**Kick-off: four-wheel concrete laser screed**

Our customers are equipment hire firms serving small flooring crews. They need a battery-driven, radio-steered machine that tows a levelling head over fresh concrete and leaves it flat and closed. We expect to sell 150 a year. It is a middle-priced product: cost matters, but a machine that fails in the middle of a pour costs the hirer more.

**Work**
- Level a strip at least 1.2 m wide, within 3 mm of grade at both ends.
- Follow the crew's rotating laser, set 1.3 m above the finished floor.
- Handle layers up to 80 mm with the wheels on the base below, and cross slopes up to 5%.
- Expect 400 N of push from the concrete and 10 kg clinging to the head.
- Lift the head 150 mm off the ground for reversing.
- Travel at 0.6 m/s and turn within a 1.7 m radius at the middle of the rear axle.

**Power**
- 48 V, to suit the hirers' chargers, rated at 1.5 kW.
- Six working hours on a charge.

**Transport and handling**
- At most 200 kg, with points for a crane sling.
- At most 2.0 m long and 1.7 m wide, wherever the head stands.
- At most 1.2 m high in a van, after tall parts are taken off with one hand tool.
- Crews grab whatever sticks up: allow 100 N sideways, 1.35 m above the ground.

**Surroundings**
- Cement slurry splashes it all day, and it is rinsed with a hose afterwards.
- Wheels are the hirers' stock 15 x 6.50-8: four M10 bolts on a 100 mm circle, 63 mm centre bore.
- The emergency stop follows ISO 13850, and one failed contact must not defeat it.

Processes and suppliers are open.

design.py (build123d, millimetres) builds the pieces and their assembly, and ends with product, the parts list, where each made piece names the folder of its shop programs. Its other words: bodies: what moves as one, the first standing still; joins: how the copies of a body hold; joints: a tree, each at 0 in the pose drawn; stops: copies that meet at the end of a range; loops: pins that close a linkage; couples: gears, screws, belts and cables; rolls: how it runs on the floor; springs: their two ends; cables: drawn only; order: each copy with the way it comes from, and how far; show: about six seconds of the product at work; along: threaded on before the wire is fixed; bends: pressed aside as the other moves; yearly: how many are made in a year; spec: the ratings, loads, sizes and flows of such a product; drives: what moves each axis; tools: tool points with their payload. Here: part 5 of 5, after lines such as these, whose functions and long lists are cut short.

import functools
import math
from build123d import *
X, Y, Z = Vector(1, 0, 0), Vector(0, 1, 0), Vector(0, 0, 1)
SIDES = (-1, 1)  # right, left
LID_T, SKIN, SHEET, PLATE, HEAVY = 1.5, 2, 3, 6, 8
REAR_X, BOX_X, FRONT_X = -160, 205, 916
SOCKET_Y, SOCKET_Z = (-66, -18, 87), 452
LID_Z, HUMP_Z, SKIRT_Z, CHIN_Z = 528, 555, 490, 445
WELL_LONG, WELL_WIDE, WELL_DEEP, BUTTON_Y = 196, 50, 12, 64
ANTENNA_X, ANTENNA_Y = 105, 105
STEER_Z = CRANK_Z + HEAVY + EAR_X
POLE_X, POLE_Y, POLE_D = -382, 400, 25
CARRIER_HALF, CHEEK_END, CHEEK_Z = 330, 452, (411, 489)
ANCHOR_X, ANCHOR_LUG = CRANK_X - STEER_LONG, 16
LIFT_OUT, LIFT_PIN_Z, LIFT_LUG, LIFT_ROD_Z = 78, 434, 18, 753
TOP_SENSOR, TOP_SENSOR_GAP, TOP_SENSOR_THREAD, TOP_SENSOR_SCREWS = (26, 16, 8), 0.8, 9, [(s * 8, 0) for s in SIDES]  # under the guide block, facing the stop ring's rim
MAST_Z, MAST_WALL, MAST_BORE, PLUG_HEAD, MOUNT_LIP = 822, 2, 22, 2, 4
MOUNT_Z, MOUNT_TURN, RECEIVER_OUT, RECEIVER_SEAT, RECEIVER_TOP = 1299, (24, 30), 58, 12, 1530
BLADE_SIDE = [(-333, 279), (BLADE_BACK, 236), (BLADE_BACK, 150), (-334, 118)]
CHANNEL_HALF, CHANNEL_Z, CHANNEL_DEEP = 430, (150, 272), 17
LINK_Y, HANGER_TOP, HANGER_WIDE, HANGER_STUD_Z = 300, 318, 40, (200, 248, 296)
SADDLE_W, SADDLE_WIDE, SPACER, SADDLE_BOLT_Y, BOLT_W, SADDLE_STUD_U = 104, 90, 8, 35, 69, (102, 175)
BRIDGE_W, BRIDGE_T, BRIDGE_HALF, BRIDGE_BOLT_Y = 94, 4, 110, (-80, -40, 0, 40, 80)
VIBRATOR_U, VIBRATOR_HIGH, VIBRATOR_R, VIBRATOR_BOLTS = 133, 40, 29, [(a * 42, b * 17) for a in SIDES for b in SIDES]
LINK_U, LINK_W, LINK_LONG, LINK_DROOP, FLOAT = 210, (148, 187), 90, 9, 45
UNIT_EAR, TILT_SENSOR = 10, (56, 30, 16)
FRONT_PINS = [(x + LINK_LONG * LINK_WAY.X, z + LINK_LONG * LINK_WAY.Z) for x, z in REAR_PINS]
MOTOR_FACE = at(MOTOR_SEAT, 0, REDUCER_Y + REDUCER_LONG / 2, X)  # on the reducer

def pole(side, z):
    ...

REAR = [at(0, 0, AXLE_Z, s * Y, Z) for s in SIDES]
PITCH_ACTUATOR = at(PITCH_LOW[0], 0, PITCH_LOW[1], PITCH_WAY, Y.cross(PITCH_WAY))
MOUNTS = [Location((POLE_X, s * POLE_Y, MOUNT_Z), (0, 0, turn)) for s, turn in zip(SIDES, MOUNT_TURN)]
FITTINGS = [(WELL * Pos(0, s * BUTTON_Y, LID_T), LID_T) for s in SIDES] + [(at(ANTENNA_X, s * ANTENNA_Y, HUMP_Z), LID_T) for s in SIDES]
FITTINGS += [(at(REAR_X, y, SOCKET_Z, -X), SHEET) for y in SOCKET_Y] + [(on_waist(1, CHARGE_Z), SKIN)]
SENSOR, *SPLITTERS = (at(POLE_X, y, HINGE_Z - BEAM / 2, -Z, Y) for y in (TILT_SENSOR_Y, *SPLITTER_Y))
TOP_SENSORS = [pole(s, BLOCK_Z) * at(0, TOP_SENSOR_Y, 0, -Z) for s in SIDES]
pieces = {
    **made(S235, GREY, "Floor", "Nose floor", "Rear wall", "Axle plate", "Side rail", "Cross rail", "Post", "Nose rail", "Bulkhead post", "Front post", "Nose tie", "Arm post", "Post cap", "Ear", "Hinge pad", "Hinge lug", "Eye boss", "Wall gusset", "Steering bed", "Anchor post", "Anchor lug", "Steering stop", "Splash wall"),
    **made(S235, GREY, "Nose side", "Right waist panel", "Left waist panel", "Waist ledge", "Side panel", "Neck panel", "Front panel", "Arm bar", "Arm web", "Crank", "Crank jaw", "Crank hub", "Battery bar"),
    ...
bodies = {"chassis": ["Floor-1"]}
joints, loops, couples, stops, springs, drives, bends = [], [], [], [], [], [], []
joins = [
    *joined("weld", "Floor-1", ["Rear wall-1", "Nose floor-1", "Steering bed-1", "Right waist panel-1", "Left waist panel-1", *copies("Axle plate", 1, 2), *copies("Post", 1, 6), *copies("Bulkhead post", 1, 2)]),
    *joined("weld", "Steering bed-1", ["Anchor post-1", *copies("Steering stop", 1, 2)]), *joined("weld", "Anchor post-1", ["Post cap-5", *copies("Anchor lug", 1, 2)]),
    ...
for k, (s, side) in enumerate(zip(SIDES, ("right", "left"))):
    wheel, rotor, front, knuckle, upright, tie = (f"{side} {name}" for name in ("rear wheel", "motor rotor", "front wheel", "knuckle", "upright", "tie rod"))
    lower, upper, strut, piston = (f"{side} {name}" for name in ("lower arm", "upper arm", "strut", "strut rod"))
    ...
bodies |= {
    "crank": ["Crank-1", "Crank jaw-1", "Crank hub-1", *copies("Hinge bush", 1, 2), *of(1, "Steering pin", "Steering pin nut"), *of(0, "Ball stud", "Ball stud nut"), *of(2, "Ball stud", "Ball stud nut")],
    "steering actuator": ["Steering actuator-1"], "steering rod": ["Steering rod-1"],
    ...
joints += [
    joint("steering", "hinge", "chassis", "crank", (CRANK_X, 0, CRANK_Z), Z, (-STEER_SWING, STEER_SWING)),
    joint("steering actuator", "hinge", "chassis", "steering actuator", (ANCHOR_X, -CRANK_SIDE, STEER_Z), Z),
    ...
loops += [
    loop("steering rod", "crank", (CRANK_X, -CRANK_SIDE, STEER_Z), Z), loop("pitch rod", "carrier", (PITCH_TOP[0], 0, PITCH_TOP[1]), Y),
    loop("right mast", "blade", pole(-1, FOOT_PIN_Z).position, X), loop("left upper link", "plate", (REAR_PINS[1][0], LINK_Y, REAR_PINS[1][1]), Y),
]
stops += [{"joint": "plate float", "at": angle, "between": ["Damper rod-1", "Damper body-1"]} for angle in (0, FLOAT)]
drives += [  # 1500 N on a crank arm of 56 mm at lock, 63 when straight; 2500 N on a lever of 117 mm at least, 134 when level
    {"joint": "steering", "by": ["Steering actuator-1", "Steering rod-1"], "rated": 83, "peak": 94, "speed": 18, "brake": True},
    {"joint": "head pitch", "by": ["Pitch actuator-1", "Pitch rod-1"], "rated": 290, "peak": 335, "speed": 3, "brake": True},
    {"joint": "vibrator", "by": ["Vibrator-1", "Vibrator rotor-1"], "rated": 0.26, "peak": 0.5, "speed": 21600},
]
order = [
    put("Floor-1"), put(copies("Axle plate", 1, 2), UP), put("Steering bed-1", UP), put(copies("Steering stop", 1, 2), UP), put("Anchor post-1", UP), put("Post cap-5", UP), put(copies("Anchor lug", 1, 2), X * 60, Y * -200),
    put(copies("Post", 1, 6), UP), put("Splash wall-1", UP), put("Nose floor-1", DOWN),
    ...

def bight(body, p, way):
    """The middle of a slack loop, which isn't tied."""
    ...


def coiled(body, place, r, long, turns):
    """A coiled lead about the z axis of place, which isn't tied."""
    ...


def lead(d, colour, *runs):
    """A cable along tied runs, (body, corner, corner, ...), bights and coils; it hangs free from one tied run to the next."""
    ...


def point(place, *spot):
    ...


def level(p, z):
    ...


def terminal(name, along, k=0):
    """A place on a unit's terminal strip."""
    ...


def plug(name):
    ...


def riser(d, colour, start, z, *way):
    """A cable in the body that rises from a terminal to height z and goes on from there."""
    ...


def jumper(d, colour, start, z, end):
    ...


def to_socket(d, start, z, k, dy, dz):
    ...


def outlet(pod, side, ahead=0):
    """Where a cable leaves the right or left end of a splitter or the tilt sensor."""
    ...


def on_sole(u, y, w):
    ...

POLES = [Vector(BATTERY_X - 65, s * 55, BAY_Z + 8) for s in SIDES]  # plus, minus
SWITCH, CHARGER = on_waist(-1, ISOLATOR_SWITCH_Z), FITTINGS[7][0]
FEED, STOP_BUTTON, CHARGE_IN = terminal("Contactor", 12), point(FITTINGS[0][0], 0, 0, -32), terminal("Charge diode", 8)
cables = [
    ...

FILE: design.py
    riser(5, "red", terminal("Branch fuse", -8, 1), 458, (220, 66, 458), level(point(FITTINGS[1][0], 0, -4, -32), 458) - X * 20, point(FITTINGS[1][0], 0, -4, -32)),
    riser(5, "red", terminal("Converter", 24), 464, (220, 74, 464), level(point(FITTINGS[1][0], 0, 4, -32), 464) - X * 14, point(FITTINGS[1][0], 0, 4, -32)),
    jumper(6, "black", terminal("Converter", 0), 330, plug("supply")),
    jumper(5, "black", plug("stop"), 427, terminal("Safety relay", -9)),
    riser(5, "black", terminal("Safety relay", 21), 462, (300, -BUTTON_Y, 462), level(STOP_BUTTON, 462) - X * 16, STOP_BUTTON),
    jumper(4, "black", plug("contactor"), 352, terminal("Contactor", 0)), jumper(3, "black", plug("precharge"), 312, terminal("Precharge relay", -18)),
    lead(5, "black", ("chassis", point(CHARGER, 4, 0, -34), point(CHARGER, 4, 0, -64), (370, 66, 428), (POLES[1].X - 90, 66, 436), POLES[1] + Vector(-5, 7.5, -2))),
    lead(5, "red", ("chassis", point(CHARGER, -4, 0, -34), point(CHARGER, -4, 0, -74), (370, CHARGE_IN.Y, 420), (520, CHARGE_IN.Y, 492), level(CHARGE_IN, 492), CHARGE_IN)),
    jumper(5, "red", terminal("Charge diode", -8), 481, terminal("Charge fuse", 8)), jumper(5, "red", terminal("Charge fuse", -8), 481, POLES[0] + Vector(0, 6, 4)),

    riser(4, "grey", plug("drive bus"), 312, (125, -24, 312), level(terminal("Radio receiver", -24), 312), terminal("Radio receiver", -24)),
    riser(4, "grey", terminal("Radio receiver", 14), 312, (-54, 6, 312), level(terminal("Vibrator drive", -2), 312), terminal("Vibrator drive", -2)),
    *(jumper(4, "grey", terminal("Vibrator drive", -12 - 10 * k), 316 + 8 * k, terminal("Servo drive", s * 22, k)) for k, s in enumerate(SIDES)),
    *(riser(3, "black", terminal("Radio receiver", s * 8 - 5), 505, (ANTENNA_X, s * ANTENNA_Y, 505), (ANTENNA_X, s * ANTENNA_Y, HUMP_Z - 16)) for s in SIDES),
    lead(6, "black", ("chassis", plug("steering"), level(plug("steering"), 432), (200, -55, 432)), ("steering actuator", (ANCHOR_X + 12, -28, 432), (ANCHOR_X + 47, -20, 432), (ANCHOR_X + 47, -20, STEER_Z + 92))),
    to_socket(6, plug("right lift"), 450, 0, -3.5, 0), to_socket(6, plug("left lift"), 445, 2, 3.5, 0), to_socket(6, plug("pitch"), 437, 1, 3.5, 0), to_socket(6, terminal("Vibrator drive", 30), 428, 1, -3.5, 0),
    *(to_socket(4, plug("head bus") + Y * 3 * s, 466, 1 + s, -s * 3.5, 3) for s in SIDES),
    *(lead(10, "black", ("chassis", (REAR_X - 28, y, SOCKET_Z), (REAR_X - 32, y, SOCKET_Z)), ("carrier", point(pod, (y - pod.position.Y) / 2, 100, 8), point(pod, 0, 42, 8), point(pod, 0, TILT_SENSOR[1] / 2, 8))) for y, pod in zip(SOCKET_Y, SPLITTERS)),
]

COIL_IN, COIL_LOW, COIL = 54, 690, (14, 140, 9)  # a receiver's coiled lead beside its pole: radius, length and turns; 1,080 mm of cable span 265 to 465
for k, (s, side) in enumerate(zip(SIDES, ("right", "left"))):
    power, signal = (point(REAR[k] * MOTOR_FACE, 0, -out, z) for out, z in ((40, 80), (38, 144)))
    guide, mast, box_low, box_top = "right guide" if k == 0 else "carrier", f"{side} mast", CHEEK_Z[0] - 2, CHEEK_Z[1] + 4
    to_lift, to_sensor, to_receiver = (outlet(SPLITTERS[2 * k], s, ahead) for ahead in (9, 0, -9))
    receiver_plug, sensor_end, mast_y = point(MOUNTS[k], RECEIVER_OUT, 0, 0), point(TOP_SENSORS[k], 0, TOP_SENSOR[1] / 2, TOP_SENSOR[2] - 2), s * (POLE_Y - POLE_D / 2 - 2)
    last_tie, slack = (350, bight(guide, (POLE_X + 46, s * 420, box_top + 30), s * Y)) if k == 0 else (440, [])  # the right lift's lead follows its guide as it swivels
    cables += [
        riser(8, "orange", terminal("Servo drive", -s * 26, k), power.Z, power),
        riser(6, "green", terminal("Servo drive", 0, k), signal.Z, signal + Vector(-5, -s * 30, 0), signal - X * 5),
        riser(4, "black", plug(f"{side} brake"), signal.Z - 4, signal + Vector(5, -s * 22, -4), signal + Vector(5, 0, -4)),
        lead(6, "black", ("carrier", to_lift, to_lift + Y * s * 30, (POLE_X + 26, s * 255, to_lift.Z), (POLE_X + 39, s * 316, box_top), (POLE_X + 39, s * last_tie, box_top)), slack,
             (guide, (POLE_X + 54, s * 490, box_top), (POLE_X + 54, s * (POLE_Y + LIFT_OUT + 44), box_top), (POLE_X + 22, s * (POLE_Y + LIFT_OUT + 44), box_top))),
        lead(3, "black", ("carrier", to_sensor, to_sensor + Y * s * 60, (POLE_X + 5, s * 290, box_low), (POLE_X + 5, s * (CARRIER_HALF + PLATE), box_low)), (guide, sensor_end - Y * s, sensor_end)),
        lead(4, "black", ("carrier", to_receiver, to_receiver + Y * s * 30, (POLE_X - 23, s * 250, to_receiver.Z), (POLE_X - 23, s * (CARRIER_HALF - 3), to_receiver.Z), (POLE_X - 23, s * (CARRIER_HALF - 3), box_top)),
             coiled(mast, pole(s, COIL_LOW) * Pos(0, -COIL_IN), *COIL),
             (mast, (POLE_X, mast_y, MAST_Z + 70), (POLE_X, mast_y, MOUNT_Z - 140), (POLE_X + 20, mast_y, MOUNT_Z - 110), receiver_plug - Z * 55, receiver_plug)),
    ]

PITCH_MOTOR, TO_PITCH, TO_SHAKER = point(PITCH_ACTUATOR, 35, 92, 47), point(SPLITTERS[1], 12, TILT_SENSOR[1] / 2, 10), point(SPLITTERS[1], 0, 0, TILT_SENSOR[2])
ON_BEAM, LINK_SIDE = Vector(POLE_X + 24, 0, CHANNEL_Z[1] + 5), 38 - LINK_Y
cables += [
    lead(6, "black", ("carrier", TO_PITCH, TO_PITCH + X * 4), bight("pitch actuator", PITCH_MOTOR + Vector(-100, 90, 30), -Z), ("pitch actuator", PITCH_MOTOR + Vector(-40, 30, -20), PITCH_MOTOR + Y * 30, PITCH_MOTOR)),
    lead(4, "black", ("carrier", outlet(SPLITTERS[0], 1), outlet(SENSOR, -1))),
    # The vibrator's cable rolls in a loop as the blade is lifted: 300 mm of it span 55 to 250
    lead(6, "black", ("carrier", TO_SHAKER, TO_SHAKER - Z * 25, TO_SHAKER + Vector(0, 25, -25)), bight("blade", (POLE_X + 12, 260, ON_BEAM.Z + 50), -Z),
         ("blade", ON_BEAM + Y * 140, ON_BEAM + Y * LINK_SIDE, (FRONT_PINS[1][0], LINK_SIDE, FRONT_PINS[1][1])),
         ("plate", on_sole(LINK_U, LINK_SIDE, LINK_W[1]), on_sole(LINK_U - 30, LINK_SIDE, LINK_W[1]), on_sole(LINK_U - 30, LINK_SIDE, SADDLE_W + 5), on_sole(LINK_U - 5, -180, BRIDGE_W + 4), on_sole(LINK_U - 5, -50, BRIDGE_W + 4),
          on_sole(LINK_U - 5, 0, BRIDGE_W + VIBRATOR_HIGH), on_sole(VIBRATOR_U + VIBRATOR_R, 0, BRIDGE_W + VIBRATOR_HIGH))),
]

product = {
    "name": "Four-wheel concrete laser screed",
    "yearly": 150,
    "pieces": pieces, "bodies": bodies, "joins": joins, "joints": joints, "loops": loops, "couples": couples,
    "stops": stops, "springs": springs, "bends": bends, "drives": drives, "cables": cables, "order": order,
    "rolls": {"along": [1, 0, 0], "wheels": [[f"{side} {end} wheel", f"Tyre-{2 * j + k + 1}"] for j, end in enumerate(("rear", "front")) for k, side in enumerate(("right", "left"))]},
    "tools": [{"on": "Blade-1", "at": [BLADE_SIDE[-1][0], 0, BLADE_SIDE[-1][1]], "payload_kg": 10}],  # concrete that clings to the head, an estimate
    "show": [
        {"move": {"head pitch": 13, "left lift": 55, "right lift": 55, "steering": 26, "roll": -300}, "seconds": 1.6},
        {"move": {"head pitch": 2, "left lift": -8, "right lift": -8, "plate float": 30, "steering": 0}, "seconds": 1.4},
        {"move": {"head pitch": 2, "left lift": 18, "right lift": -10, "vibrator": 1440, "roll": 50}, "seconds": 1, "steady": True},
        {"move": {"head pitch": 2, "left lift": -10, "right lift": 18, "vibrator": 2880, "roll": 400, "steering": -12}, "seconds": 1, "steady": True},
        {"move": {"head pitch": 2, "left lift": -8, "right lift": -8, "vibrator": 4320, "roll": 750, "steering": 0}, "seconds": 1, "steady": True},
    ],
    "spec": {
        "size": [1640, 1500, 1500], "grams": 170000, "volts": 48, "watts": 1500, "run_hours": 6,
        "loads": [{"on": "Blade-1", "newtons": 400, "way": [-1, 0, 0], "at": [BLADE_SIDE[-1][0], 0, BLADE_SIDE[-1][1]]}],  # the concrete that the blade pushes, an estimate
    },
}
